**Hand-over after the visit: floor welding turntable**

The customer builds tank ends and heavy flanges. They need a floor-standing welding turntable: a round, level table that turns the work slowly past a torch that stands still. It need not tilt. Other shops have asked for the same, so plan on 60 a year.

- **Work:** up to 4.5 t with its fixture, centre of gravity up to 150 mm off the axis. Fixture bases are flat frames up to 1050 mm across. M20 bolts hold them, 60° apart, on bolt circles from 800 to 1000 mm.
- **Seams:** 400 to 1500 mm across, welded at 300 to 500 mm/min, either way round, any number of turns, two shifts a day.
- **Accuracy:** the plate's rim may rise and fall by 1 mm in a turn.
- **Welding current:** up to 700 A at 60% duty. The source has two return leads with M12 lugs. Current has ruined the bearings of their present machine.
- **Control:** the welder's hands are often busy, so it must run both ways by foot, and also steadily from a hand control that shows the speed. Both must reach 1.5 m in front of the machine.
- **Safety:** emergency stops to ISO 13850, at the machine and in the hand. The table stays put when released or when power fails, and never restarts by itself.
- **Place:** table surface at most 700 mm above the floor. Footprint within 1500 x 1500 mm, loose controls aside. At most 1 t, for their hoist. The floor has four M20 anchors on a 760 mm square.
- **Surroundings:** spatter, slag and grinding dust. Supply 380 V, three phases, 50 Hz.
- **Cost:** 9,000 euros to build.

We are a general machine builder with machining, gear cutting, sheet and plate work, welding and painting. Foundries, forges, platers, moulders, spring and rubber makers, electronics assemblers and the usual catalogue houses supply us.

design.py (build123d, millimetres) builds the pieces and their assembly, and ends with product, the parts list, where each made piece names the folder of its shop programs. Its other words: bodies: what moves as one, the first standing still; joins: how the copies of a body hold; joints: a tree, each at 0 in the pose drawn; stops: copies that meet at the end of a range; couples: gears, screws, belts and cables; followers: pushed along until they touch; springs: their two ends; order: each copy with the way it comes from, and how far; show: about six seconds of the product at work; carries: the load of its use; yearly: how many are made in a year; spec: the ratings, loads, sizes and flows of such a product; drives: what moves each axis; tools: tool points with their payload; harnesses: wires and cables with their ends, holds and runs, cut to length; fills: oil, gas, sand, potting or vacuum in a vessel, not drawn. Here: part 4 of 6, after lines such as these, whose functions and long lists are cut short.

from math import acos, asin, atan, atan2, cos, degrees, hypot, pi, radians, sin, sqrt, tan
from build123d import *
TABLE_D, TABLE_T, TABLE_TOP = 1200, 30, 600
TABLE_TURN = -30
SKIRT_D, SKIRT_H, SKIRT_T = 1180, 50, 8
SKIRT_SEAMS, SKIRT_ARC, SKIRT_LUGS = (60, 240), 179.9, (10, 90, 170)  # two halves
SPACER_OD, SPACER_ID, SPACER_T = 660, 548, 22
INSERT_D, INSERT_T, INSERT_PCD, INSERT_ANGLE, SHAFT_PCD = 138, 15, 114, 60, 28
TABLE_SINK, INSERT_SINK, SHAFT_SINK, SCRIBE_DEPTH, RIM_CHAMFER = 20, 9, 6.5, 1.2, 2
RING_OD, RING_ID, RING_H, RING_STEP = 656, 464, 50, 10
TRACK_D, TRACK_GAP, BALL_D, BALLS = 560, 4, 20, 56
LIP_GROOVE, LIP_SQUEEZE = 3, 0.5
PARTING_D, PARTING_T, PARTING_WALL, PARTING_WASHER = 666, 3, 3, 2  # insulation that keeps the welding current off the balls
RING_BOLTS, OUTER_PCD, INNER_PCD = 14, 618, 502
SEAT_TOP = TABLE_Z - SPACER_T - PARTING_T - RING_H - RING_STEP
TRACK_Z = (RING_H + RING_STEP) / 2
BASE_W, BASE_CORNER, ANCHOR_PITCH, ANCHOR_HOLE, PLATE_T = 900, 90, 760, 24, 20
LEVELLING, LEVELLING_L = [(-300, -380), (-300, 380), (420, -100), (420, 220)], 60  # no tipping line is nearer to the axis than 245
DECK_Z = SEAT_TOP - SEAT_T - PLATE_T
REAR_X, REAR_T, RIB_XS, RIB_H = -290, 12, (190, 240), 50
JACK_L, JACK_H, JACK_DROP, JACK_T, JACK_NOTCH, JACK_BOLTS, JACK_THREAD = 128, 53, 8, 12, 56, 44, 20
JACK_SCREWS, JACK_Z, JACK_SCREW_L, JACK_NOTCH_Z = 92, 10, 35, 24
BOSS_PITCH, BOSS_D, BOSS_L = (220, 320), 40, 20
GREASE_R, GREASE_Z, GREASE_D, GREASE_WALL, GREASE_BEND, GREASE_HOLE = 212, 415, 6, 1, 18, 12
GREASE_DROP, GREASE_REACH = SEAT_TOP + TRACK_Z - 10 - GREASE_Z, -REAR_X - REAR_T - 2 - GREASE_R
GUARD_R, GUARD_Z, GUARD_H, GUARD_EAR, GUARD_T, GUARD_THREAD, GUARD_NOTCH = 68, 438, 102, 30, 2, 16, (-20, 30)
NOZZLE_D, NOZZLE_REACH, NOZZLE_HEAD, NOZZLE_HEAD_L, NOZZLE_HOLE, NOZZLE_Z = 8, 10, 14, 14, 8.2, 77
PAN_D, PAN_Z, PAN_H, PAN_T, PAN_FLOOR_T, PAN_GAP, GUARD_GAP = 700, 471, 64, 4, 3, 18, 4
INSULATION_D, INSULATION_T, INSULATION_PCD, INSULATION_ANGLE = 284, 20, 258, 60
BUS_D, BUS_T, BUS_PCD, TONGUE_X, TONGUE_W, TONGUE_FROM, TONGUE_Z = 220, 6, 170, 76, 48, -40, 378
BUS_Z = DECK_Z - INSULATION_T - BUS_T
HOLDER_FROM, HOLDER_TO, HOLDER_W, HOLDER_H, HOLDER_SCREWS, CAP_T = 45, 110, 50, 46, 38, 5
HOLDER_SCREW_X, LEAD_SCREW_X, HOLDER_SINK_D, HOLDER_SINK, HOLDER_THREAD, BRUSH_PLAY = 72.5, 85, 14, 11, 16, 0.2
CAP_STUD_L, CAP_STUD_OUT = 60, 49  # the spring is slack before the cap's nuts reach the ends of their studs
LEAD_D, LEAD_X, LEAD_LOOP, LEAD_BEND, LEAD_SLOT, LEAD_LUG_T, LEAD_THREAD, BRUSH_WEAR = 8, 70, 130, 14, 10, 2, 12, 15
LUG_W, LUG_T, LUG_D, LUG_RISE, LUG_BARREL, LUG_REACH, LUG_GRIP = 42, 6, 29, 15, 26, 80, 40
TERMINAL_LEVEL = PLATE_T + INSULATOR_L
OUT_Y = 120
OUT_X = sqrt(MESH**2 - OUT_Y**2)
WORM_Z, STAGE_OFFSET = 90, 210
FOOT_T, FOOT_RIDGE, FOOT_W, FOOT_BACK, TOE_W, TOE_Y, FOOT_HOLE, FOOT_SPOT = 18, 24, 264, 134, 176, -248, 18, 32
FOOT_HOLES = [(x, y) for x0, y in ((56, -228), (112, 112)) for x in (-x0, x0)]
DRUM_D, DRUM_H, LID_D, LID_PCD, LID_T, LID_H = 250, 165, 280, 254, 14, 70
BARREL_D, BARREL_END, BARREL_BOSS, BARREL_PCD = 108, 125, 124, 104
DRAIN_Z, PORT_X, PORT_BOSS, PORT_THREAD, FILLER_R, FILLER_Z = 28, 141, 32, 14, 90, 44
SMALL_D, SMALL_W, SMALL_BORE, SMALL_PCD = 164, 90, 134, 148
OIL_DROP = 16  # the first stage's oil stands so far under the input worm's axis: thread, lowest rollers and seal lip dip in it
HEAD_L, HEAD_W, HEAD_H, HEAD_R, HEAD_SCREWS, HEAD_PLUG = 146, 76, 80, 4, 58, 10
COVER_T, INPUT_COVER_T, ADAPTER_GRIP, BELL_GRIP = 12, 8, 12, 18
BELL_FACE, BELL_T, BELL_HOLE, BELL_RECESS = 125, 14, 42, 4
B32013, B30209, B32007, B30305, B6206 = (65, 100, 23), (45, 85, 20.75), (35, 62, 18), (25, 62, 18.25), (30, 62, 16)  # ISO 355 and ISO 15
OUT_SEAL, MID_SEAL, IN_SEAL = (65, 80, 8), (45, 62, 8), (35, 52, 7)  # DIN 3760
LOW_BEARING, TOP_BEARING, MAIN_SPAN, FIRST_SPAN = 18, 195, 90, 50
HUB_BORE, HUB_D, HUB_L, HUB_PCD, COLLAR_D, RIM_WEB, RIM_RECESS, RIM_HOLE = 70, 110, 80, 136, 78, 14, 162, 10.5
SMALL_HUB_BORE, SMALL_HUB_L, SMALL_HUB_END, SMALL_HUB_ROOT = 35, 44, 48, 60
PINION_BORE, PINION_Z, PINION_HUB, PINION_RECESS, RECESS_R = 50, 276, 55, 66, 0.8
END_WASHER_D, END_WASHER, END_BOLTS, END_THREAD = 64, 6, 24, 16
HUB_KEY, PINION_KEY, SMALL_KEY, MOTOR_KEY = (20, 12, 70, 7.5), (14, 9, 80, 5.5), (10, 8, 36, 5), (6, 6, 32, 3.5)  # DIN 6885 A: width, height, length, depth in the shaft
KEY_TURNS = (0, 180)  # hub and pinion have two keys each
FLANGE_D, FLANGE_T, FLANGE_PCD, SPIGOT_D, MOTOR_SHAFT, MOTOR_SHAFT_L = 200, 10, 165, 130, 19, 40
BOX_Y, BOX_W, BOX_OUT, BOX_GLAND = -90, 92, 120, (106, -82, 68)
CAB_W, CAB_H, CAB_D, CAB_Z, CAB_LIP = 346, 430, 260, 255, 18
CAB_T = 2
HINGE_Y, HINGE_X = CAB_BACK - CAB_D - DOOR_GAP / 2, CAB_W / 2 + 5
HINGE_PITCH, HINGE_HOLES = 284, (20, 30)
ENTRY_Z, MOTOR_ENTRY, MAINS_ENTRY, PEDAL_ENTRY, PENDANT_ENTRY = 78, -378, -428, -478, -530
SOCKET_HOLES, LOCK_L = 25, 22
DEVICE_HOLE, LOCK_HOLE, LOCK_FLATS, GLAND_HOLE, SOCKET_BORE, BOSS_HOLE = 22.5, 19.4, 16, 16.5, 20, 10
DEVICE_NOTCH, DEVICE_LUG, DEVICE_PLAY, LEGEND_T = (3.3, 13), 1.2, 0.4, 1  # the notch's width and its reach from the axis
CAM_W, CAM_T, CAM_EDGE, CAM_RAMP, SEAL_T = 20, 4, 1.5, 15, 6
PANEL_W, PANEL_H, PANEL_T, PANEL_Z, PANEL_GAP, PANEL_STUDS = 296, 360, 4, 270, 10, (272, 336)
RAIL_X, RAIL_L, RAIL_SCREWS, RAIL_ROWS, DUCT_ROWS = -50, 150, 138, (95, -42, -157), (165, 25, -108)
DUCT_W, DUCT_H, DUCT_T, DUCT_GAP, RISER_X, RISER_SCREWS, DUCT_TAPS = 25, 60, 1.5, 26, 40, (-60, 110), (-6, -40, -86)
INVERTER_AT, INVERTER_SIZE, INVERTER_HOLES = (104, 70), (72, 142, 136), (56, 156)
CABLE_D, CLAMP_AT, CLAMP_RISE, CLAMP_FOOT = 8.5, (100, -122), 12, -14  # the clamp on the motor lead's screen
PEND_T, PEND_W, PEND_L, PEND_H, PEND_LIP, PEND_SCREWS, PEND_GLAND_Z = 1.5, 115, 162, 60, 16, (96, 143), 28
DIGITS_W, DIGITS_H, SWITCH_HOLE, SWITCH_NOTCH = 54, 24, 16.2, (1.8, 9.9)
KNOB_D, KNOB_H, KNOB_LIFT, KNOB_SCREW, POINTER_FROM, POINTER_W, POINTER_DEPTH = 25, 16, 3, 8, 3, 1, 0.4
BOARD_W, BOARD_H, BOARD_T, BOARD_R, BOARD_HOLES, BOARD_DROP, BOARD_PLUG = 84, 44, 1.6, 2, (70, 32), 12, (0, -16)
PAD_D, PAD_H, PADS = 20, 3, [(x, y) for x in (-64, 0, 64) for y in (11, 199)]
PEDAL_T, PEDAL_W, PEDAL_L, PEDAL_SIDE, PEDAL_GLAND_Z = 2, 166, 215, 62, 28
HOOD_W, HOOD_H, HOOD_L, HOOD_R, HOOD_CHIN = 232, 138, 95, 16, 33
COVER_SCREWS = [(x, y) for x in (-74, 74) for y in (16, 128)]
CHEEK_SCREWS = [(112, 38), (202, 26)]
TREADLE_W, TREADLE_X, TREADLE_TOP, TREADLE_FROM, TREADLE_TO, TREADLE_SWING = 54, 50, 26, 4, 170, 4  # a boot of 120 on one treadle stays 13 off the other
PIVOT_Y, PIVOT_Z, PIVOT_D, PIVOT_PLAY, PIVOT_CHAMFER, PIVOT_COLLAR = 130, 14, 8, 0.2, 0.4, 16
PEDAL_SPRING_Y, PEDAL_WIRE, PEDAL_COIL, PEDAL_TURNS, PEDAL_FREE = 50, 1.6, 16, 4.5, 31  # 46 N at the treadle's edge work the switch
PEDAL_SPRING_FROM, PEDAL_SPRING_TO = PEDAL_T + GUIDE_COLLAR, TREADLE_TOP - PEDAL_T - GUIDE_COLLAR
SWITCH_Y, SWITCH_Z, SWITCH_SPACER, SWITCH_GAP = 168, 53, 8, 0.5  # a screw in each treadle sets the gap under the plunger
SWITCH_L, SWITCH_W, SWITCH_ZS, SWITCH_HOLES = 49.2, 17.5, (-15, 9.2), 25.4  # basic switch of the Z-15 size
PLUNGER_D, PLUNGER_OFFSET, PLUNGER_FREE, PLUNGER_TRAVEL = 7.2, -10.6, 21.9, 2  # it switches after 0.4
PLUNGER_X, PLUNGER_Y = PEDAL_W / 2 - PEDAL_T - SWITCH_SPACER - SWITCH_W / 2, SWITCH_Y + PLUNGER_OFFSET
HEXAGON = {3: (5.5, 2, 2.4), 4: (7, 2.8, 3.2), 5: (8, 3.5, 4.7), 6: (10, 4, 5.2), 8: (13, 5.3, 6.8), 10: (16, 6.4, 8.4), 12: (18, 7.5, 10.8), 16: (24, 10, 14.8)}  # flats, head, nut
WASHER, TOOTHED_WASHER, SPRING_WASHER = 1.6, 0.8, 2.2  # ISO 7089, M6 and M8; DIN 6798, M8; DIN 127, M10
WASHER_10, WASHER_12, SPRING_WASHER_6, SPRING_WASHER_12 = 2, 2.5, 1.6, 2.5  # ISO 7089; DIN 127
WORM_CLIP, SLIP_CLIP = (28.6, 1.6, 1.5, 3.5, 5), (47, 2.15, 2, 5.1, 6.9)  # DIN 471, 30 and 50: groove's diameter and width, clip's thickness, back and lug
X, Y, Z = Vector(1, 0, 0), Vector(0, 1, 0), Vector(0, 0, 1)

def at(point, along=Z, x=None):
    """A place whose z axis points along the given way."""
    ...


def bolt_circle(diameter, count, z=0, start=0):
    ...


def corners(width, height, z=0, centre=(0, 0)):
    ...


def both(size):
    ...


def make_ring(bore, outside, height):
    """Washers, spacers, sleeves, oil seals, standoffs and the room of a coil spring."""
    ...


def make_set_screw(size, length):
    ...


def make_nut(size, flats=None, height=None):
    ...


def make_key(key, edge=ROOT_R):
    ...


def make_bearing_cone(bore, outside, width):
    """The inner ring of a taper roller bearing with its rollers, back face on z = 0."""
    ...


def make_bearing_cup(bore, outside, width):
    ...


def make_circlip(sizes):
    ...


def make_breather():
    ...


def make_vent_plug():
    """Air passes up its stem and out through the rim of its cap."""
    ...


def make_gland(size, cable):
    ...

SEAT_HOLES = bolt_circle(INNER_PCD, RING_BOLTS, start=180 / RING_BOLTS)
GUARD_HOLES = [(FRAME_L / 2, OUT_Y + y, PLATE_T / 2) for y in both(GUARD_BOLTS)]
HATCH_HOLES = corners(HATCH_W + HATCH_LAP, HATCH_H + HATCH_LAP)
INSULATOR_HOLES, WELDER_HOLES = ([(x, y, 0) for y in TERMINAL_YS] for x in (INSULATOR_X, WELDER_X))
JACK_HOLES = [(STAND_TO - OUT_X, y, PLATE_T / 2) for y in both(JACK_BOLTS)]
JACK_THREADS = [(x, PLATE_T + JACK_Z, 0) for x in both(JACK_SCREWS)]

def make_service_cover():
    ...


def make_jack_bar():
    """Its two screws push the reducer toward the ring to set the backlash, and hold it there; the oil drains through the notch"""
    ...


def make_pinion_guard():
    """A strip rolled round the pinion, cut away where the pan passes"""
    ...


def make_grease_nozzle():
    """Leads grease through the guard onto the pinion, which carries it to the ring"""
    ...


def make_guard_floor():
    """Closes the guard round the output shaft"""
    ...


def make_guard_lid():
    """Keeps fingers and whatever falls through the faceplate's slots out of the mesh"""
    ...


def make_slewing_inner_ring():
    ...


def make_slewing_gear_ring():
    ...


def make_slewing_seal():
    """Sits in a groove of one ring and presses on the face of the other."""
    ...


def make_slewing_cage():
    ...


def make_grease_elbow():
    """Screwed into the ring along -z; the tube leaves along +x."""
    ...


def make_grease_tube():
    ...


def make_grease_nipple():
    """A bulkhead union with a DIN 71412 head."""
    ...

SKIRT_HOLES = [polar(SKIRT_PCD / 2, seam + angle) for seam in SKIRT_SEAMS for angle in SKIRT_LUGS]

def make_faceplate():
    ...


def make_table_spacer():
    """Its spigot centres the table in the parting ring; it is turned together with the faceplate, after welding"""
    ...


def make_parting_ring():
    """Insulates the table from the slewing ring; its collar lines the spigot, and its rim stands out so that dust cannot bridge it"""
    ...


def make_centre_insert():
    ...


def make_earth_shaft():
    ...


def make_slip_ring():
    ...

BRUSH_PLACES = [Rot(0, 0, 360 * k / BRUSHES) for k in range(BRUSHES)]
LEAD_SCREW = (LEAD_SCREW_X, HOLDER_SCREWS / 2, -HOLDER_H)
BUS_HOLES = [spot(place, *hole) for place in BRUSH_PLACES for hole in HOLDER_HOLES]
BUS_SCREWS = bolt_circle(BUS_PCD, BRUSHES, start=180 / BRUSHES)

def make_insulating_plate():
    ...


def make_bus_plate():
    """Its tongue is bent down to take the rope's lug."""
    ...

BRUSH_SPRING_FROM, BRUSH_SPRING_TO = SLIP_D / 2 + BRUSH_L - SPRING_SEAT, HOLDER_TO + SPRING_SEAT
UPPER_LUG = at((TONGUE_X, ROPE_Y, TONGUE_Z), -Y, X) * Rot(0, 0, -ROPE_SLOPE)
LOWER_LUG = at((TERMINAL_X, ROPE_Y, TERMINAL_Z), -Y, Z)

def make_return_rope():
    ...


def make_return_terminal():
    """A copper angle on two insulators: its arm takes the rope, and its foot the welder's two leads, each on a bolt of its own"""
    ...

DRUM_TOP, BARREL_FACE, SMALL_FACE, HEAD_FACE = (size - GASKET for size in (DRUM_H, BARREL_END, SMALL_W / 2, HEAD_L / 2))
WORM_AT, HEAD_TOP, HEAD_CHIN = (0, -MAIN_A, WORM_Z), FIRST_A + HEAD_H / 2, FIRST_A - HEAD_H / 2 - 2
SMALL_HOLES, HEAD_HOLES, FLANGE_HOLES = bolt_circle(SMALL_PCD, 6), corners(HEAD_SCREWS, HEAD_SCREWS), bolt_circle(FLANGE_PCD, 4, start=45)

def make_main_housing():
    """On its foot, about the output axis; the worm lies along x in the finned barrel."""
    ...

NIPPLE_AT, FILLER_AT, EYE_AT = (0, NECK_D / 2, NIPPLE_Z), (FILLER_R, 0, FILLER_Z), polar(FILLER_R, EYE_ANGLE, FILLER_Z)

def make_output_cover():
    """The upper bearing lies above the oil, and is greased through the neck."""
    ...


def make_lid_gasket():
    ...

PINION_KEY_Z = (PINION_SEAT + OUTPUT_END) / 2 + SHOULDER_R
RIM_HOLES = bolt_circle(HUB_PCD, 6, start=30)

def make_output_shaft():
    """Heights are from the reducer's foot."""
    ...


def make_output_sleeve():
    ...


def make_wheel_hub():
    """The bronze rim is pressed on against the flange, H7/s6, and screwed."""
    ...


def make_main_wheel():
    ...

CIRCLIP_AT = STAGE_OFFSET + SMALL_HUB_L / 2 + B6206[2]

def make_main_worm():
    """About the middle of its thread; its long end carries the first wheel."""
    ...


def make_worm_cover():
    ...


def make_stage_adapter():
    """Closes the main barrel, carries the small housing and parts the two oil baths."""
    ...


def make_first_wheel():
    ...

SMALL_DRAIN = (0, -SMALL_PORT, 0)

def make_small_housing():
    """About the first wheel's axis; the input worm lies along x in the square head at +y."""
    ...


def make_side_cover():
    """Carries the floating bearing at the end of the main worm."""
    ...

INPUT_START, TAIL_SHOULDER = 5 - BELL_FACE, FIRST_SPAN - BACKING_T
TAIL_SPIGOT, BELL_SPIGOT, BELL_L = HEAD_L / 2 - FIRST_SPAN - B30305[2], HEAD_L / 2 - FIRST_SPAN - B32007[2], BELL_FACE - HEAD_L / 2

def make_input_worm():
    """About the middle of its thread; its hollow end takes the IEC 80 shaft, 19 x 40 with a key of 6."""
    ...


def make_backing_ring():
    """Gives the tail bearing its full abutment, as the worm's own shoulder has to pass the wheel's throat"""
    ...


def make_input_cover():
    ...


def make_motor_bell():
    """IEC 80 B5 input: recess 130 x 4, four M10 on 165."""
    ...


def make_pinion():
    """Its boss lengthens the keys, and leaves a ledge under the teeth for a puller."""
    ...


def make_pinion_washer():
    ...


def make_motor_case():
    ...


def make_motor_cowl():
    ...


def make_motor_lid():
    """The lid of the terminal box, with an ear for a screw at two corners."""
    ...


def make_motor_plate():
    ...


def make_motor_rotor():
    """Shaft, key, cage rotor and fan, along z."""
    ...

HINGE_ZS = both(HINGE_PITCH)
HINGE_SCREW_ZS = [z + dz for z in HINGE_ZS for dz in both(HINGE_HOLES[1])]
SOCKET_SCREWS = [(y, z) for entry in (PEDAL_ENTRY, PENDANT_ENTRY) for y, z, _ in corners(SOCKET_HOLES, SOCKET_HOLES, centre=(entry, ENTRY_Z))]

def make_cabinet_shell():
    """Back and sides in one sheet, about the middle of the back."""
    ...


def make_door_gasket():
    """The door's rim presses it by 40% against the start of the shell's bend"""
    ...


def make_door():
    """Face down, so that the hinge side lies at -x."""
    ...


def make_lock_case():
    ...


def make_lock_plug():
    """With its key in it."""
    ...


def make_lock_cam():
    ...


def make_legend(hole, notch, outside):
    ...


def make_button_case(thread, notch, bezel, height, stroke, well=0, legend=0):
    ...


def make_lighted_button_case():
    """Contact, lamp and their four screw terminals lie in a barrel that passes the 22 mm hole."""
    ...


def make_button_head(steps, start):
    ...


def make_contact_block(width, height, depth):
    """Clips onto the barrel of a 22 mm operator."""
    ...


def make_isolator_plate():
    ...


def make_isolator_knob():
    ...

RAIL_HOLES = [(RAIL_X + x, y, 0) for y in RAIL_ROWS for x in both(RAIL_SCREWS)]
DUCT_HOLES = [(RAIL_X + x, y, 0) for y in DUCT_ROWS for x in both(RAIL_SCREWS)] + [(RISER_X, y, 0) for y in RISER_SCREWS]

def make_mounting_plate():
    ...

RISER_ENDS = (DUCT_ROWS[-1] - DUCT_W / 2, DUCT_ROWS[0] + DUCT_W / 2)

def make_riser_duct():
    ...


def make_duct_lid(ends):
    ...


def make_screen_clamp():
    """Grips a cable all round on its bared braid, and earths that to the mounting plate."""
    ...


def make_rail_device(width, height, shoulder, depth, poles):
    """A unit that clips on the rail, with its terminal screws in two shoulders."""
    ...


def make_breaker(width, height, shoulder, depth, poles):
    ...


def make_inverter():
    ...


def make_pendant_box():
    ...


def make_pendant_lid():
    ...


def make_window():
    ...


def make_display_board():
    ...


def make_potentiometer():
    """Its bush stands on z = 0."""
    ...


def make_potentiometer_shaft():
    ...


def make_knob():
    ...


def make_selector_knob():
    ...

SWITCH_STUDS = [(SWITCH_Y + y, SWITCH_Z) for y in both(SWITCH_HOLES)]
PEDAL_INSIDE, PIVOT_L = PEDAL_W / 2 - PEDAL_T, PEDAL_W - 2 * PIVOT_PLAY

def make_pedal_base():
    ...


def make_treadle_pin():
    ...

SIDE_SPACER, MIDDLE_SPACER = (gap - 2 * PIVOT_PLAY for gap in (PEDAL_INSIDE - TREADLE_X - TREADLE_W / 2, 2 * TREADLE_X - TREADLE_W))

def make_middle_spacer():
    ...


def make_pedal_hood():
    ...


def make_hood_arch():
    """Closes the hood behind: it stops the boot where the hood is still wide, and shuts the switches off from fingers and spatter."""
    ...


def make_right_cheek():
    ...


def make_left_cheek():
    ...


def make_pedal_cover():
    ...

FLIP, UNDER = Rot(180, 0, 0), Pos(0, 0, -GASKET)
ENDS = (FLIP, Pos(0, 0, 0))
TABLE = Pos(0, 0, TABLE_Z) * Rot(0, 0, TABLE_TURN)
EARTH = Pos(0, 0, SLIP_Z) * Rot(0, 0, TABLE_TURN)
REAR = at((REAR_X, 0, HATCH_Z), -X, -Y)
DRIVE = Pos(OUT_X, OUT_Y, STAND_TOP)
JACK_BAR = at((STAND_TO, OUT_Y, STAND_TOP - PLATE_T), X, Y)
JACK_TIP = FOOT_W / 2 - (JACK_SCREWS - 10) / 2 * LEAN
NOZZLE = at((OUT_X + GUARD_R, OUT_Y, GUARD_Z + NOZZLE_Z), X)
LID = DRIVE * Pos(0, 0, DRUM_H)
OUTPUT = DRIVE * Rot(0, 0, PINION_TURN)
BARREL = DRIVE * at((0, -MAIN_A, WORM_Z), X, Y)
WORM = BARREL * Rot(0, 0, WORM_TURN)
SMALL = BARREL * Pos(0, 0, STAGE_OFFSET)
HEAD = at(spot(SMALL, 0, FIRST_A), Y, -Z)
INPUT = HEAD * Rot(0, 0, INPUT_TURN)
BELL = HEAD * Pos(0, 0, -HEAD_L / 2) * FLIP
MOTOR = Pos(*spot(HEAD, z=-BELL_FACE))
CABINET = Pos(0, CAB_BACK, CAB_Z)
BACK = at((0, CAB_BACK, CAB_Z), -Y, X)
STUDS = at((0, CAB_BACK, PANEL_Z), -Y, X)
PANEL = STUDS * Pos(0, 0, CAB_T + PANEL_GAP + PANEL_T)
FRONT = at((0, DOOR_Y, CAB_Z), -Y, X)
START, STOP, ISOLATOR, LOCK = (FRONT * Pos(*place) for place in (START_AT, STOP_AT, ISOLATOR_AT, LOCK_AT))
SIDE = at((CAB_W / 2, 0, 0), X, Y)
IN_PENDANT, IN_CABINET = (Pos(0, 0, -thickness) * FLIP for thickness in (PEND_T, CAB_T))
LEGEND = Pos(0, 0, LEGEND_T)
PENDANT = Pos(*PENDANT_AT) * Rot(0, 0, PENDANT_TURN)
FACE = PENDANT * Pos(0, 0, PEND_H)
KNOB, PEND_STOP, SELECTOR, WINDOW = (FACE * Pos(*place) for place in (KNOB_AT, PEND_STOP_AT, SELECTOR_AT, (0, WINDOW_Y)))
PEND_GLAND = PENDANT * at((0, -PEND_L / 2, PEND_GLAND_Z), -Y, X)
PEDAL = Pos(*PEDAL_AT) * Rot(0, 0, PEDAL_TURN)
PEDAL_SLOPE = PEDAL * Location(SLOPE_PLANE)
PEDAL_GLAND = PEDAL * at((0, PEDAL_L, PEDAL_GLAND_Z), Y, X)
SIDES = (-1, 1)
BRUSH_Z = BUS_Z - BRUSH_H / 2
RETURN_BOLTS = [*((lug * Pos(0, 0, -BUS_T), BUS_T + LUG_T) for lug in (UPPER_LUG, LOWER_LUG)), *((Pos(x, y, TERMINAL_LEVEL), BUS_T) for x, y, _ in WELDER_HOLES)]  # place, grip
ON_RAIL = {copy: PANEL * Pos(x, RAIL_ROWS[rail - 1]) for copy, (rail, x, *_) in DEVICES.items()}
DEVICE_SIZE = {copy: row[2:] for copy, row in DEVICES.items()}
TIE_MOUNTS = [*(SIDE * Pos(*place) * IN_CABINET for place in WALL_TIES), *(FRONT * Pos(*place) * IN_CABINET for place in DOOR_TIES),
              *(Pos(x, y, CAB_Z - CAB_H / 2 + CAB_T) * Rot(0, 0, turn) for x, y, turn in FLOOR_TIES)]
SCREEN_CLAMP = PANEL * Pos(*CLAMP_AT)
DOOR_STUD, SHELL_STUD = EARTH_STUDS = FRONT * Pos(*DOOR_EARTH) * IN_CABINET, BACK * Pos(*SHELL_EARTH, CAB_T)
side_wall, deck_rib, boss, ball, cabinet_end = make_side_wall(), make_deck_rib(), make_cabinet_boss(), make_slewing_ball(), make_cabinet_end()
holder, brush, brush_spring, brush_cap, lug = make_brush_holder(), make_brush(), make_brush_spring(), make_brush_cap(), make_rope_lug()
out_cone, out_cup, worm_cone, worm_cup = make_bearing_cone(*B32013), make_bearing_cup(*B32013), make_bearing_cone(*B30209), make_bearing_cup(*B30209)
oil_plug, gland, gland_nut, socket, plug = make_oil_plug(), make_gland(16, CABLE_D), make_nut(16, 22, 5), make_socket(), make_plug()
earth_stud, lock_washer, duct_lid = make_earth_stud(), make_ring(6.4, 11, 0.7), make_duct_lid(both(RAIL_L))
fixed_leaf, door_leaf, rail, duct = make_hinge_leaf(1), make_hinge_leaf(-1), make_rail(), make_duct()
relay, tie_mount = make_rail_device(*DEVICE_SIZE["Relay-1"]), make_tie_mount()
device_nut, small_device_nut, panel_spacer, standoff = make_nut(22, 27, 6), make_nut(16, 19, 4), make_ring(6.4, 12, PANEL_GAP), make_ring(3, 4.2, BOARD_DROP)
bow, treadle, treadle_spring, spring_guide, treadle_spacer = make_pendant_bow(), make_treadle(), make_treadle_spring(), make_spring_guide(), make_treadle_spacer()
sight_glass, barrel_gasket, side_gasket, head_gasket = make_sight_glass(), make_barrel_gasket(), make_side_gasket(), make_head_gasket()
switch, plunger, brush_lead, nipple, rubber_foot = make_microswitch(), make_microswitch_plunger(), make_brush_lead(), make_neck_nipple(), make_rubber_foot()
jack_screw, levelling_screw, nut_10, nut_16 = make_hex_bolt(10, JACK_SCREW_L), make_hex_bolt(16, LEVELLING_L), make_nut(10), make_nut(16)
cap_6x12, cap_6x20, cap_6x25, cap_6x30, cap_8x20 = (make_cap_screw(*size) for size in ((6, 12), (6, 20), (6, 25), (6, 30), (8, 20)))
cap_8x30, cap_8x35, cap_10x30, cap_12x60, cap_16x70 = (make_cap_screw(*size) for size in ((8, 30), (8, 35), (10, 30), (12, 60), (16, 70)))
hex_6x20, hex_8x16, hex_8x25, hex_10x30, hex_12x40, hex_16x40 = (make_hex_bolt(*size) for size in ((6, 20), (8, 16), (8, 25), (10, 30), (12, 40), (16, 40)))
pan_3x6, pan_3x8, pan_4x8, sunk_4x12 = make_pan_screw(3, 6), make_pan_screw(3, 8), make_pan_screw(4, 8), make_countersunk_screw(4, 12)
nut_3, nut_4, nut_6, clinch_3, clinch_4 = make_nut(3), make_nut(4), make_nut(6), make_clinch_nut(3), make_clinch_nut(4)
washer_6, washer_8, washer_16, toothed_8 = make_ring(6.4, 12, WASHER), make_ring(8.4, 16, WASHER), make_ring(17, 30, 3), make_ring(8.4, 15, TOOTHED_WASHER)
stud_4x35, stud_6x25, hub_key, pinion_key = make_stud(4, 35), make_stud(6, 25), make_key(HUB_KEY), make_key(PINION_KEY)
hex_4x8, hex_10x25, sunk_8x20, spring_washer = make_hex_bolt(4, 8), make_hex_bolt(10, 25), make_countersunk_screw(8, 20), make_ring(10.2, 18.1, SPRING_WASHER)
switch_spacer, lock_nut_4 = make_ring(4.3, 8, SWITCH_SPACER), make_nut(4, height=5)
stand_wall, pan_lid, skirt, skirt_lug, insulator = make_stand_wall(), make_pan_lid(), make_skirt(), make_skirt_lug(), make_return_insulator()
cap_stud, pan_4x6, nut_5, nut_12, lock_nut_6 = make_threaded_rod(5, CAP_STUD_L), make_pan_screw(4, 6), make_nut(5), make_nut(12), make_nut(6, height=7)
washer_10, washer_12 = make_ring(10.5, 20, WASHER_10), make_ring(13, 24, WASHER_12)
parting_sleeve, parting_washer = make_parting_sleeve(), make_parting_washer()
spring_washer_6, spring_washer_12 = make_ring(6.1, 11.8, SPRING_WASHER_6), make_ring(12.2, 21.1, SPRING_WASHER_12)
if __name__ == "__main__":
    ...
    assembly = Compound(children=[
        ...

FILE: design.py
        *[Pos(*p, PLATE_T) * nut_16 for p in LEVELLING],  # Levelling nut
        *[BACK * Pos(*p) * boss for p in corners(*BOSS_PITCH, -BOSS_L)],  # Cabinet boss
        REAR * make_service_cover(),  # Service cover-1
        *[REAR * Pos(x, y, GUARD_T) * cap_6x12 for x, y, _ in HATCH_HOLES],  # Service cover screw
        Pos(OUT_X, OUT_Y, GUARD_Z) * make_pinion_guard(),  # Pinion guard-1
        Pos(OUT_X, OUT_Y, PAN_Z - GUARD_GAP) * make_guard_floor(),  # Guard floor-1
        Pos(OUT_X, OUT_Y, GUARD_Z + GUARD_H) * make_guard_lid(),  # Guard lid-1
        NOZZLE * make_grease_nozzle(),  # Grease nozzle-1
        NOZZLE * Pos(0, 0, NOZZLE_HEAD_L) * nipple,  # Guard nipple-1
        *[at((x + GUARD_T, y, DECK_Z + z), X) * hex_8x16 for x, y, z in GUARD_HOLES],  # Guard bolt

        Pos(0, 0, SEAT_TOP) * make_slewing_inner_ring(),  # Slewing inner ring-1
        Pos(0, 0, SEAT_TOP) * Rot(0, 0, TABLE_TURN) * make_slewing_gear_ring(),  # Slewing gear ring-1
        *[Pos(*p) * ball for p in bolt_circle(TRACK_D, BALLS, SEAT_TOP + TRACK_Z, 180 / BALLS)],  # Slewing ball
        Pos(0, 0, SEAT_TOP + TRACK_Z) * make_slewing_cage(),  # Slewing cage-1
        Pos(0, 0, SEAT_TOP + RING_H - LIP_SQUEEZE) * make_slewing_seal(),  # Slewing upper seal-1
        Pos(0, 0, SEAT_TOP + RING_STEP - LIP_GROOVE) * make_slewing_seal(),  # Slewing lower seal-1
        *[Pos(x, y, SEAT_TOP + RING_H) * cap_16x70 for x, y, _ in SEAT_HOLES],  # Ring screw
        at((-RING_ID / 2, 0, SEAT_TOP + TRACK_Z), X, -Z) * make_grease_elbow(),  # Grease elbow-1
        Pos(-GREASE_R, 0, GREASE_Z + GREASE_DROP) * make_grease_tube(),  # Grease tube-1
        at((REAR_X, 0, GREASE_Z), -X) * make_grease_nipple(),  # Grease nipple-1

        TABLE * make_faceplate(),  # Faceplate-1
        TABLE * Pos(0, 0, -SPACER_T) * make_table_spacer(),  # Table spacer-1
        *[TABLE * Pos(0, 0, -SKIRT_H) * Rot(0, 0, seam) * skirt for seam in SKIRT_SEAMS],  # Skirt
        *[TABLE * at((x, y, -SKIRT_T), Z, (x, y, 0)) * skirt_lug for x, y, _ in SKIRT_HOLES],  # Skirt lug
        *[TABLE * Pos(x, y, -SKIRT_T) * FLIP * cap_8x20 for x, y, _ in SKIRT_HOLES],  # Skirt screw
        TABLE * Pos(0, 0, -SPACER_T - PARTING_T) * make_parting_ring(),  # Parting ring-1
        *[TABLE * Pos(*p) * parting_sleeve for p in bolt_circle(OUTER_PCD, RING_BOLTS, -SPACER_T - PARTING_T)],  # Parting sleeve
        *[TABLE * Pos(*p) * parting_washer for p in bolt_circle(OUTER_PCD, RING_BOLTS, TABLE_T - TABLE_SINK)],  # Parting washer
        *[TABLE * Pos(*p) * washer_12 for p in bolt_circle(OUTER_PCD, RING_BOLTS, TABLE_T - TABLE_SINK + PARTING_WASHER)],  # Table washer
        *[TABLE * Pos(*p) * cap_12x60 for p in bolt_circle(OUTER_PCD, RING_BOLTS, TABLE_T - TABLE_SINK + PARTING_WASHER + WASHER_12)],  # Table screw
        TABLE * Pos(0, 0, TABLE_T - INSERT_T) * make_centre_insert(),  # Centre insert-1
        *[TABLE * Pos(*p) * cap_8x20 for p in bolt_circle(INSERT_PCD, 4, TABLE_T - INSERT_SINK, INSERT_ANGLE)],  # Insert screw
        *[TABLE * Pos(*p) * cap_6x20 for p in bolt_circle(SHAFT_PCD, 3, TABLE_T - SHAFT_SINK, INSERT_ANGLE)],  # Earth shaft screw
        EARTH * make_earth_shaft(),  # Earth shaft-1
        EARTH * make_slip_ring(),  # Slip ring-1
        EARTH * FLIP * make_circlip(SLIP_CLIP),  # Slip ring clip-1

        Pos(0, 0, BUS_Z + BUS_T) * make_insulating_plate(),  # Insulating plate-1
        *[Pos(*p) * FLIP * washer_8 for p in bolt_circle(INSULATION_PCD, 4, BUS_Z + BUS_T, INSULATION_ANGLE)],  # Insulating plate washer
        *[Pos(*p) * FLIP * cap_8x35 for p in bolt_circle(INSULATION_PCD, 4, BUS_Z + BUS_T - WASHER, INSULATION_ANGLE)],  # Insulating plate screw
        Pos(0, 0, BUS_Z) * make_bus_plate(),  # Bus plate-1
        *[Pos(x, y, DECK_Z - HOLDER_SINK) * washer_6 for x, y, _ in BUS_SCREWS],  # Bus washer
        *[Pos(x, y, DECK_Z - HOLDER_SINK + WASHER) * cap_6x25 for x, y, _ in BUS_SCREWS],  # Bus screw
        *[Pos(x, y, BUS_Z) * FLIP * lock_nut_6 for x, y, _ in BUS_SCREWS],  # Bus nut
        *[place * Pos(0, 0, BUS_Z) * holder for place in BRUSH_PLACES],  # Brush holder
        *[Pos(x, y, BUS_Z + BUS_T) * washer_6 for x, y, _ in BUS_HOLES],  # Holder washer
        *[Pos(x, y, BUS_Z + BUS_T + WASHER) * spring_washer_6 for x, y, _ in BUS_HOLES],  # Holder lock washer
        *[Pos(x, y, BUS_Z + BUS_T + WASHER + SPRING_WASHER_6) * cap_6x20 for x, y, _ in BUS_HOLES],  # Holder screw
        *[place * Pos(0, 0, BRUSH_Z - BRUSH_PLAY / 2) * brush for place in BRUSH_PLACES],  # Brush
        *[place * Pos(0, 0, BUS_Z) * brush_lead for place in BRUSH_PLACES],  # Brush lead
        *[place * Pos(0, 0, BUS_Z - LEAD_LUG_T) * at(LEAD_SCREW, -Z) * cap_6x12 for place in BRUSH_PLACES],  # Brush lug screw
        *[place * at((BRUSH_SPRING_FROM, 0, BRUSH_Z), X) * brush_spring for place in BRUSH_PLACES],  # Brush spring
        *[place * at((HOLDER_TO, 0, BRUSH_Z), X, Y) * brush_cap for place in BRUSH_PLACES],  # Brush cap
        *[place * at((HOLDER_TO + CAP_STUD_OUT, y, BRUSH_Z), X) * cap_stud for place in BRUSH_PLACES for y in both(HOLDER_SCREWS)],  # Brush cap stud
        *[place * at((HOLDER_TO + CAP_T, y, BRUSH_Z), X) * nut_5 for place in BRUSH_PLACES for y in both(HOLDER_SCREWS)],  # Brush cap nut
        *[place * lug for place in (UPPER_LUG, LOWER_LUG)],  # Rope lug
        Pos(0, 0, 0) * make_return_rope(),  # Return rope-1
        LOWER_LUG * at((LUG_REACH - LUG_GRIP, 0, LUG_RISE), X) * make_ring(LUG_D, 2 * LUG_RISE + 1, LUG_GRIP),  # Rope sleeve-1
        *[Pos(x, y, PLATE_T) * insulator for x, y, _ in INSULATOR_HOLES],  # Return insulator
        Pos(0, 0, TERMINAL_LEVEL) * make_return_terminal(),  # Return terminal-1
        *[Pos(x, y, TERMINAL_LEVEL + BUS_T) * washer_10 for x, y, _ in INSULATOR_HOLES],  # Insulator washer
        *[Pos(x, y, TERMINAL_LEVEL + BUS_T + WASHER_10) * spring_washer for x, y, _ in INSULATOR_HOLES],  # Insulator lock washer
        *[Pos(x, y, TERMINAL_LEVEL + BUS_T + WASHER_10 + SPRING_WASHER) * hex_10x25 for x, y, _ in INSULATOR_HOLES],  # Insulator bolt
        *[place * Pos(0, 0, -WASHER_12) * FLIP * hex_12x40 for place, _ in RETURN_BOLTS],  # Return bolt
        *[place * Pos(0, 0, z) * washer_12 for place, grip in RETURN_BOLTS for z in (-WASHER_12, grip)],  # Return washer
        *[place * Pos(0, 0, grip + WASHER_12) * spring_washer_12 for place, grip in RETURN_BOLTS],  # Return lock washer
        *[place * Pos(0, 0, grip + WASHER_12 + SPRING_WASHER_12) * nut_12 for place, grip in RETURN_BOLTS],  # Return nut

        DRIVE * make_main_housing(),  # Main housing-1
        *[DRIVE * Pos(*p, FOOT_T) * washer_16 for p in FOOT_HOLES],  # Foot washer
        *[DRIVE * Pos(*p, FOOT_T + 3) * hex_16x40 for p in FOOT_HOLES],  # Foot bolt
        JACK_BAR * make_jack_bar(),  # Jack bar-1
        *[JACK_BAR * Pos(y, z, JACK_T) * hex_10x30 for _, y, z in JACK_HOLES],  # Jack bar bolt
        *[DRIVE * at((JACK_TIP + JACK_SCREW_L, y, JACK_Z), X) * jack_screw for y in both(JACK_SCREWS)],  # Jack screw
        *[JACK_BAR * Pos(x, y, JACK_T) * nut_10 for x, y, _ in JACK_THREADS],  # Jack nut
        DRIVE * at((PORT_X, 0, DRAIN_Z), X) * oil_plug,  # Oil plug-1
        DRIVE * at((PORT_X, 0, WORM_Z), X) * sight_glass,  # Sight glass-1
        LID * UNDER * make_lid_gasket(),  # Lid gasket-1
        LID * make_output_cover(),  # Output cover-1
        *[LID * Pos(*p) * hex_10x30 for p in bolt_circle(LID_PCD, 8, LID_T, 22.5)],  # Output cover bolt
        LID * at(NIPPLE_AT, Y) * nipple,  # Neck nipple-1
        LID * Pos(*FILLER_AT) * make_breather(),  # Breather-1
        LID * Pos(0, 0, LID_H - OUT_SEAL[2]) * make_ring(*OUT_SEAL),  # Output seal-1
        *[DRIVE * place * out_cup for place in (Pos(0, 0, LOW_BEARING + B32013[2]) * FLIP, Pos(0, 0, TOP_BEARING))],  # Output bearing cup
        *[DRIVE * place * out_cone for place in (Pos(0, 0, LOW_BEARING + B32013[2]) * FLIP, Pos(0, 0, TOP_BEARING))],  # Output bearing cone
        OUTPUT * make_output_shaft(),  # Output shaft-1
        *[OUTPUT * Rot(0, 0, turn) * Pos(HUB_BORE / 2 - HUB_KEY[3], 0, WORM_Z) * hub_key for turn in KEY_TURNS],  # Hub key
        OUTPUT * Pos(0, 0, WORM_Z) * make_wheel_hub(),  # Wheel hub-1
        OUTPUT * Pos(0, 0, WORM_Z) * make_main_wheel(),  # Main wheel-1
        *[OUTPUT * Pos(x, y, WORM_Z + RIM_WEB) * cap_10x30 for x, y, _ in RIM_HOLES],  # Wheel screw
        OUTPUT * Pos(0, 0, WORM_Z + HUB_L / 2) * make_output_sleeve(),  # Output sleeve-1
        *[OUTPUT * Rot(0, 0, turn) * Pos(PINION_BORE / 2 - PINION_KEY[3], 0, PINION_KEY_Z) * pinion_key for turn in KEY_TURNS],  # Pinion key
        OUTPUT * Pos(0, 0, PINION_Z) * make_pinion(),  # Pinion-1
        OUTPUT * Pos(0, 0, PINION_Z + PINION_HUB) * make_pinion_washer(),  # Pinion washer-1
        *[OUTPUT * Pos(0, y, PINION_Z + PINION_HUB + END_WASHER) * sunk_8x20 for y in both(END_BOLTS)],  # Pinion bolt

        WORM * make_main_worm(),  # Main worm-1
        *[BARREL * place * worm_cup for place in (Pos(0, 0, -MAIN_SPAN) * FLIP, Pos(0, 0, MAIN_SPAN))],  # Worm bearing cup
        *[BARREL * place * worm_cone for place in (Pos(0, 0, -MAIN_SPAN) * FLIP, Pos(0, 0, MAIN_SPAN))],  # Worm bearing cone
        *[BARREL * end * Pos(0, 0, BARREL_FACE) * barrel_gasket for end in ENDS],  # Barrel gasket
        BARREL * FLIP * Pos(0, 0, BARREL_END) * make_worm_cover(),  # Worm cover-1
        *[BARREL * FLIP * Pos(*p) * hex_8x25 for p in bolt_circle(BARREL_PCD, 4, BARREL_END + COVER_T, 45)],  # Worm cover bolt
        BARREL * Pos(0, 0, BARREL_END) * make_stage_adapter(),  # Stage adapter-1
        *[BARREL * Pos(*p) * cap_8x30 for p in bolt_circle(BARREL_PCD, 4, BARREL_END + ADAPTER_GRIP, 45)],  # Adapter screw
        SMALL * Pos(0, 0, 4 - SMALL_W / 2 - MID_SEAL[2]) * make_ring(*MID_SEAL),  # Middle seal-1

        WORM * Pos(SMALL_HUB_BORE / 2 - SMALL_KEY[3], 0, STAGE_OFFSET) * make_key(SMALL_KEY),  # First wheel key-1
        WORM * Pos(0, 0, STAGE_OFFSET) * make_first_wheel(),  # First wheel-1
        SMALL * make_small_housing(),  # Small housing-1
        *[SMALL * end * Pos(0, 0, SMALL_FACE) * side_gasket for end in ENDS],  # Side gasket
        *[HEAD * end * Pos(0, 0, HEAD_FACE) * head_gasket for end in ENDS],  # Head gasket
        *[SMALL * FLIP * Pos(*p) * hex_6x20 for p in bolt_circle(SMALL_PCD, 6, SMALL_W / 2 + COVER_T)],  # Small housing bolt
        SMALL * Pos(0, 0, SMALL_HUB_L / 2) * make_ring(B6206[0], 40.2, B6206[2]),  # End bearing inner-1
        SMALL * Pos(0, 0, SMALL_HUB_L / 2) * make_ring(40.3, *B6206[1:]),  # End bearing outer-1
        BARREL * Pos(0, 0, CIRCLIP_AT) * make_circlip(WORM_CLIP),  # Circlip-1
        SMALL * Pos(0, 0, SMALL_W / 2) * make_side_cover(),  # Side cover-1
        *[SMALL * Pos(*p) * hex_6x20 for p in bolt_circle(SMALL_PCD, 6, SMALL_W / 2 + COVER_T)],  # Side cover bolt
        SMALL * at((HEAD_PLUG, HEAD_TOP, 0), Y, X) * make_vent_plug(),  # Vent plug-1
        SMALL * at(SMALL_DRAIN, -Y) * oil_plug,  # Oil plug-2
        HEAD * Pos(OIL_DROP, 0, HEAD_L / 2 + INPUT_COVER_T) * sight_glass,  # Sight glass-2
        INPUT * make_input_worm(),  # Input worm-1
        HEAD * FLIP * Pos(0, 0, FIRST_SPAN) * make_bearing_cup(*B32007),  # Input bearing cup-1
        HEAD * FLIP * Pos(0, 0, FIRST_SPAN) * make_bearing_cone(*B32007),  # Input bearing cone-1
        HEAD * Pos(0, 0, TAIL_SHOULDER) * make_backing_ring(),  # Backing ring-1
        HEAD * Pos(0, 0, FIRST_SPAN) * make_bearing_cup(*B30305),  # Tail bearing cup-1
        HEAD * Pos(0, 0, FIRST_SPAN) * make_bearing_cone(*B30305),  # Tail bearing cone-1
        HEAD * Pos(0, 0, HEAD_L / 2) * make_input_cover(),  # Input cover-1
        *[HEAD * Pos(*p) * hex_6x20 for p in corners(HEAD_SCREWS, HEAD_SCREWS, HEAD_L / 2 + INPUT_COVER_T)],  # Input cover bolt
        BELL * make_motor_bell(),  # Motor bell-1
        BELL * make_ring(*IN_SEAL),  # Input seal-1
        *[BELL * Pos(*p) * cap_6x30 for p in corners(HEAD_SCREWS, HEAD_SCREWS, BELL_GRIP)],  # Bell screw
        MOTOR * make_motor_case(),  # Motor case-1
        MOTOR * make_motor_cowl(),  # Motor cowl-1
        MOTOR * at((BOX_OUT, BOX_Y, 0), X, Y) * make_motor_lid(),  # Motor lid-1
        MOTOR * make_motor_plate(),  # Motor plate-1
        INPUT * Pos(0, 0, -BELL_FACE) * make_motor_rotor(),  # Motor rotor-1
        *[BELL * Pos(x, y, BELL_L + FLANGE_T) * spring_washer for x, y, _ in FLANGE_HOLES],  # Motor lock washer
        *[BELL * Pos(x, y, BELL_L + FLANGE_T + SPRING_WASHER) * hex_10x25 for x, y, _ in FLANGE_HOLES],  # Motor bolt

        CABINET * make_cabinet_shell(),  # Cabinet shell-1
        *[CABINET * Rot(0, turn, 0) * Pos(0, 0, -CAB_H / 2) * cabinet_end for turn in (0, 180)],  # Cabinet end
        *[BACK * Pos(*p) * toothed_8 for p in corners(*BOSS_PITCH, CAB_T)],  # Cabinet washer
        *[BACK * Pos(*p) * hex_8x16 for p in corners(*BOSS_PITCH, CAB_T + TOOTHED_WASHER)],  # Cabinet bolt
        BACK * Pos(0, 0, CAB_D) * make_door_gasket(),  # Door gasket-1
        *[STUDS * Pos(*p) * stud_6x25 for p in corners(*PANEL_STUDS)],  # Plate stud
        *[STUDS * Pos(*p) * panel_spacer for p in corners(*PANEL_STUDS, CAB_T)],  # Plate spacer
        PANEL * Pos(0, 0, -PANEL_T) * make_mounting_plate(),  # Mounting plate-1
        *[PANEL * Pos(*p) * nut_6 for p in corners(*PANEL_STUDS)],  # Plate nut
        *[PANEL * Pos(RAIL_X, y) * rail for y in RAIL_ROWS],  # Rail
        *[PANEL * Pos(x, y, 1) * pan_4x8 for x, y, _ in RAIL_HOLES],  # Rail screw
        *[PANEL * Pos(RAIL_X, y) * duct for y in DUCT_ROWS],  # Duct
        PANEL * Pos(RISER_X, 0) * Rot(0, 0, 90) * make_riser_duct(),  # Riser duct-1
        *[PANEL * Pos(x, y, 1.5) * pan_4x8 for x, y, _ in DUCT_HOLES],  # Duct screw
        *[PANEL * Pos(RAIL_X, y) * duct_lid for y in DUCT_ROWS],  # Duct lid
        PANEL * Pos(RISER_X, 0) * Rot(0, 0, 90) * make_duct_lid(RISER_ENDS),  # Riser lid-1
        PANEL * Pos(*INVERTER_AT) * make_inverter(),  # Inverter-1
        *[PANEL * Pos(*p) * pan_4x8 for p in corners(*INVERTER_HOLES, 3, INVERTER_AT)],  # Inverter screw
        ON_RAIL["Main breaker-1"] * make_breaker(*DEVICE_SIZE["Main breaker-1"]),  # Main breaker-1
        ON_RAIL["Control breaker-1"] * make_breaker(*DEVICE_SIZE["Control breaker-1"]),  # Control breaker-1
        ON_RAIL["Power supply-1"] * make_rail_device(*DEVICE_SIZE["Power supply-1"]),  # Power supply-1
        ON_RAIL["Contactor-1"] * make_rail_device(*DEVICE_SIZE["Contactor-1"]),  # Contactor-1
        *[ON_RAIL[copy] * relay for copy in ("Relay-1", "Relay-2")],  # Relay
        ON_RAIL["Safety relay-1"] * make_rail_device(*DEVICE_SIZE["Safety relay-1"]),  # Safety relay-1
        ON_RAIL["Control terminals-1"] * make_rail_device(*DEVICE_SIZE["Control terminals-1"]),  # Control terminals-1
        ON_RAIL["Mains terminals-1"] * make_rail_device(*DEVICE_SIZE["Mains terminals-1"]),  # Mains terminals-1
        ON_RAIL["Earth terminals-1"] * make_rail_device(*DEVICE_SIZE["Earth terminals-1"]),  # Earth terminals-1
        *[place * tie_mount for place in TIE_MOUNTS],  # Tie mount
        SCREEN_CLAMP * make_screen_clamp(),  # Screen clamp-1
        SCREEN_CLAMP * Pos(CLAMP_FOOT, 0, 1) * pan_4x8,  # Screen clamp screw-1
        *[place * earth_stud for place in EARTH_STUDS],  # Earth stud
        *[place * Pos(0, 0, 4) * lock_washer for place in EARTH_STUDS],  # Earth lock washer
        *[place * Pos(0, 0, 4.7) * nut_6 for place in EARTH_STUDS],  # Earth nut
        *[SIDE * Pos(y, ENTRY_Z) * gland for y in (MOTOR_ENTRY, MAINS_ENTRY)],  # Gland
        *[SIDE * Pos(y, ENTRY_Z) * IN_CABINET * gland_nut for y in (MOTOR_ENTRY, MAINS_ENTRY)],  # Gland nut
        *[SIDE * Pos(y, ENTRY_Z) * socket for y in (PEDAL_ENTRY, PENDANT_ENTRY)],  # Socket
        *[SIDE * Pos(*p, 2.5) * pan_3x8 for p in SOCKET_SCREWS],  # Socket screw
        *[SIDE * Pos(*p) * IN_CABINET * nut_3 for p in SOCKET_SCREWS],  # Socket nut
        *[SIDE * Pos(y, ENTRY_Z) * plug for y in (PEDAL_ENTRY, PENDANT_ENTRY)],  # Plug
        *[Pos(HINGE_X, HINGE_Y, CAB_Z + z) * fixed_leaf for z in HINGE_ZS],  # Hinge fixed leaf
        *[Pos(HINGE_X, HINGE_Y, CAB_Z + z) * door_leaf for z in HINGE_ZS],  # Hinge door leaf
        *[SIDE * Pos(HINGE_Y + y, CAB_Z + z, 5) * sunk_4x12 for y in both(HINGE_HOLES[0]) for z in HINGE_SCREW_ZS],  # Hinge screw
        *[SIDE * Pos(HINGE_Y - HINGE_HOLES[0] / 2, CAB_Z + z) * IN_CABINET * nut_4 for z in HINGE_SCREW_ZS],  # Hinge nut
        *[SIDE * Pos(HINGE_Y + HINGE_HOLES[0] / 2, CAB_Z + z) * IN_CABINET * clinch_4 for z in HINGE_SCREW_ZS],  # Hinge clinch nut
        FRONT * Rot(0, 180, 0) * make_door(),  # Door-1
        LOCK * make_lock_case(),  # Lock case-1
        LOCK * make_lock_plug(),  # Lock plug-1
        LOCK * IN_CABINET * make_nut(19, 22, 4),  # Lock nut-1
        LOCK * Pos(0, 0, -LOCK_L - CAM_T) * make_lock_cam(),  # Lock cam-1
        LOCK * Pos(0, 0, -LOCK_L - CAM_T - 1) * make_ring(4.3, 12, 1),  # Cam washer-1
        LOCK * Pos(0, 0, -LOCK_L - CAM_T - 1) * FLIP * pan_4x8,  # Cam screw-1
        START * make_lighted_button_case(),  # Start button case-1
        START * make_button_head([(23, 13)], 6),  # Start button cap-1
        STOP * make_legend(DEVICE_HOLE, DEVICE_NOTCH, 60),  # Stop legend-1
        STOP * LEGEND * make_button_case(22, DEVICE_NOTCH, 29, 12, 4, legend=LEGEND_T),  # Stop button case-1
        STOP * LEGEND * make_button_head([(26, 26), (36, 37)], 17),  # Stop button head-1
        STOP * LEGEND * make_contact_block(30, 42, 42),  # Contact block-1
        ISOLATOR * make_isolator_plate(),  # Isolator plate-1
        ISOLATOR * make_isolator_knob(),  # Isolator knob-1
        ISOLATOR * make_contact_block(46, 50, 52),  # Isolator switch-1
        *[place * IN_CABINET * device_nut for place in (START, STOP, ISOLATOR)],  # Device nut

        PENDANT * make_pendant_box(),  # Pendant box-1
        *[PENDANT * Rot(0, 0, turn) * bow for turn in (0, 180)],  # Pendant bow
        *[FACE * Pos(*p) * FLIP * clinch_3 for p in corners(*PEND_SCREWS, -2 * PEND_T)],  # Lid nut
        FACE * Pos(0, 0, -PEND_T) * make_pendant_lid(),  # Pendant lid-1
        *[FACE * Pos(*p) * pan_3x6 for p in corners(*PEND_SCREWS)],  # Lid screw
        WINDOW * make_window(),  # Window-1
        *[WINDOW * Pos(*p) * FLIP * standoff for p in corners(*BOARD_HOLES)],  # Board standoff
        WINDOW * Pos(0, 0, -BOARD_DROP - BOARD_T) * make_display_board(),  # Display board-1
        *[WINDOW * Pos(*p) * FLIP * pan_3x6 for p in corners(*BOARD_HOLES, -BOARD_DROP - BOARD_T)],  # Board screw
        KNOB * Pos(0, 0, -PEND_T) * make_potentiometer(),  # Potentiometer-1
        KNOB * Pos(0, 0, -PEND_T) * make_potentiometer_shaft(),  # Potentiometer shaft-1
        KNOB * make_nut(9, 12, 2),  # Potentiometer nut-1
        KNOB * Pos(0, 0, KNOB_LIFT) * make_knob(),  # Knob-1
        KNOB * at((0, -8, KNOB_LIFT + KNOB_SCREW), -Y) * make_set_screw(3, 5),  # Knob screw-1
        PEND_STOP * make_legend(SWITCH_HOLE, SWITCH_NOTCH, 32),  # Pendant stop legend-1
        PEND_STOP * LEGEND * make_button_case(16, SWITCH_NOTCH, 19, 6, 3, legend=LEGEND_T),  # Pendant stop case-1
        PEND_STOP * LEGEND * make_button_head([(17, 14), (23, 23)], 10),  # Pendant stop head-1
        SELECTOR * make_button_case(16, SWITCH_NOTCH, 21, 7, 0),  # Selector case-1
        SELECTOR * make_selector_knob(),  # Selector knob-1
        *[place * IN_PENDANT * small_device_nut for place in (PEND_STOP, SELECTOR)],  # Pendant device nut
        PEND_GLAND * gland,  # Gland-3
        PEND_GLAND * IN_PENDANT * gland_nut,  # Gland nut-3

        PEDAL * make_pedal_base(),  # Pedal base-1
        *[PEDAL * Pos(*p) * rubber_foot for p in PADS],  # Rubber foot
        *[PEDAL * Pos(side * TREADLE_X, 0) * treadle for side in SIDES],  # Treadle
        PEDAL * at((0, PIVOT_Y, PIVOT_Z), X) * make_treadle_pin(),  # Treadle pin-1
        *[PEDAL * at((side * (PEDAL_INSIDE - PIVOT_PLAY), PIVOT_Y, PIVOT_Z), X * -side) * treadle_spacer for side in SIDES],  # Treadle spacer
        PEDAL * at((-MIDDLE_SPACER / 2, PIVOT_Y, PIVOT_Z), X) * make_middle_spacer(),  # Middle spacer-1
        *[PEDAL * Pos(side * TREADLE_X, PEDAL_SPRING_Y, PEDAL_SPRING_FROM) * treadle_spring for side in SIDES],  # Treadle spring
        *[PEDAL * at((side * TREADLE_X, PEDAL_SPRING_Y, z), along) * spring_guide for z, along in ((PEDAL_T, Z), (TREADLE_TOP - PEDAL_T, -Z)) for side in SIDES],  # Spring guide
        *[PEDAL * Pos(side * PLUNGER_X, PLUNGER_Y, TREADLE_TOP - PEDAL_T) * FLIP * clinch_4 for side in SIDES],  # Setting nut
        *[PEDAL * Pos(side * PLUNGER_X, PLUNGER_Y, SWITCH_Z - PLUNGER_FREE - SWITCH_GAP - HEXAGON[4][1]) * hex_4x8 for side in SIDES],  # Setting screw
        *[PEDAL * Pos(side * PLUNGER_X, SWITCH_Y, SWITCH_Z) * switch for side in SIDES],  # Microswitch
        *[PEDAL * Pos(side * PLUNGER_X, PLUNGER_Y, SWITCH_Z) * plunger for side in SIDES],  # Microswitch plunger
        *[PEDAL * at((side * PEDAL_W / 2, *p), X * -side) * stud_4x35 for side in SIDES for p in SWITCH_STUDS],  # Switch stud
        *[PEDAL * at((side * PEDAL_INSIDE, *p), X * -side) * switch_spacer for side in SIDES for p in SWITCH_STUDS],  # Switch spacer
        *[PEDAL * at((side * (PLUNGER_X - SWITCH_W / 2), *p), X * -side) * lock_nut_4 for side in SIDES for p in SWITCH_STUDS],  # Switch nut
        PEDAL * make_pedal_hood(),  # Pedal hood-1
        PEDAL * at((0, HOOD_L, 0), -Y, X) * make_hood_arch(),  # Hood arch-1
        PEDAL * make_left_cheek(),  # Left cheek-1
        PEDAL * make_right_cheek(),  # Right cheek-1
        *[PEDAL * at((side * PEDAL_INSIDE, *p), X * -side) * clinch_4 for side in SIDES for p in CHEEK_SCREWS],  # Cheek nut
        *[PEDAL * at((side * (PEDAL_W / 2 + PEDAL_T), *p), X * side) * pan_4x8 for side in SIDES for p in CHEEK_SCREWS],  # Cheek screw
        PEDAL_SLOPE * make_pedal_cover(),  # Pedal cover-1
        *[PEDAL_SLOPE * Pos(*p, -PEDAL_T) * FLIP * clinch_4 for p in COVER_SCREWS],  # Pedal cover nut
        *[PEDAL_SLOPE * Pos(*p, PEDAL_T) * pan_4x8 for p in COVER_SCREWS],  # Pedal cover screw
        PEDAL_GLAND * make_gland(12, 6.5),  # Pedal gland-1
        PEDAL_GLAND * Pos(0, 0, -PEDAL_T) * FLIP * make_nut(12, 17, 5),  # Pedal gland nut-1
    ])


# ======== The product

BLUE, RED, GREY, ORANGE, OILED = "#0f62c8 paint", "#e0141e paint", "#d0d4d6 paint", "#f7a21c paint", "#968650 steel"
PLATE, SHEET_STEEL, IRON = "mild steel S235", "steel DC01", "cast iron"
SLEWING = "slewing bearing, four-point ball, track 560, 135 outside teeth of module 5"
MOTOR_NAME = "induction motor IEC 80 B5, 380 V 750 W 1390 rpm"
ROPE = "earth strap of copper rope 240 mm2 with crimped M12 lugs"
UP, DOWN, LEFT, RIGHT, FORE, AFT = [0, 0, 1], [0, 0, -1], [-1, 0, 0], [1, 0, 0], [0, -1, 0], [0, 1, 0]


def made(material, finish, *names):
    return {name: {"folder": name.lower().replace(" ", "_"), "material": material, "finish": finish} for name in names}


def standard(size, *names, **more):
    return {name: {"bought": size, **more} for name in names}


def unit(name, material, finish, grams, *threads):
    return {"bought": name, "material": material, "finish": finish, "grams": grams, **({"threads": list(threads)} if threads else {})}
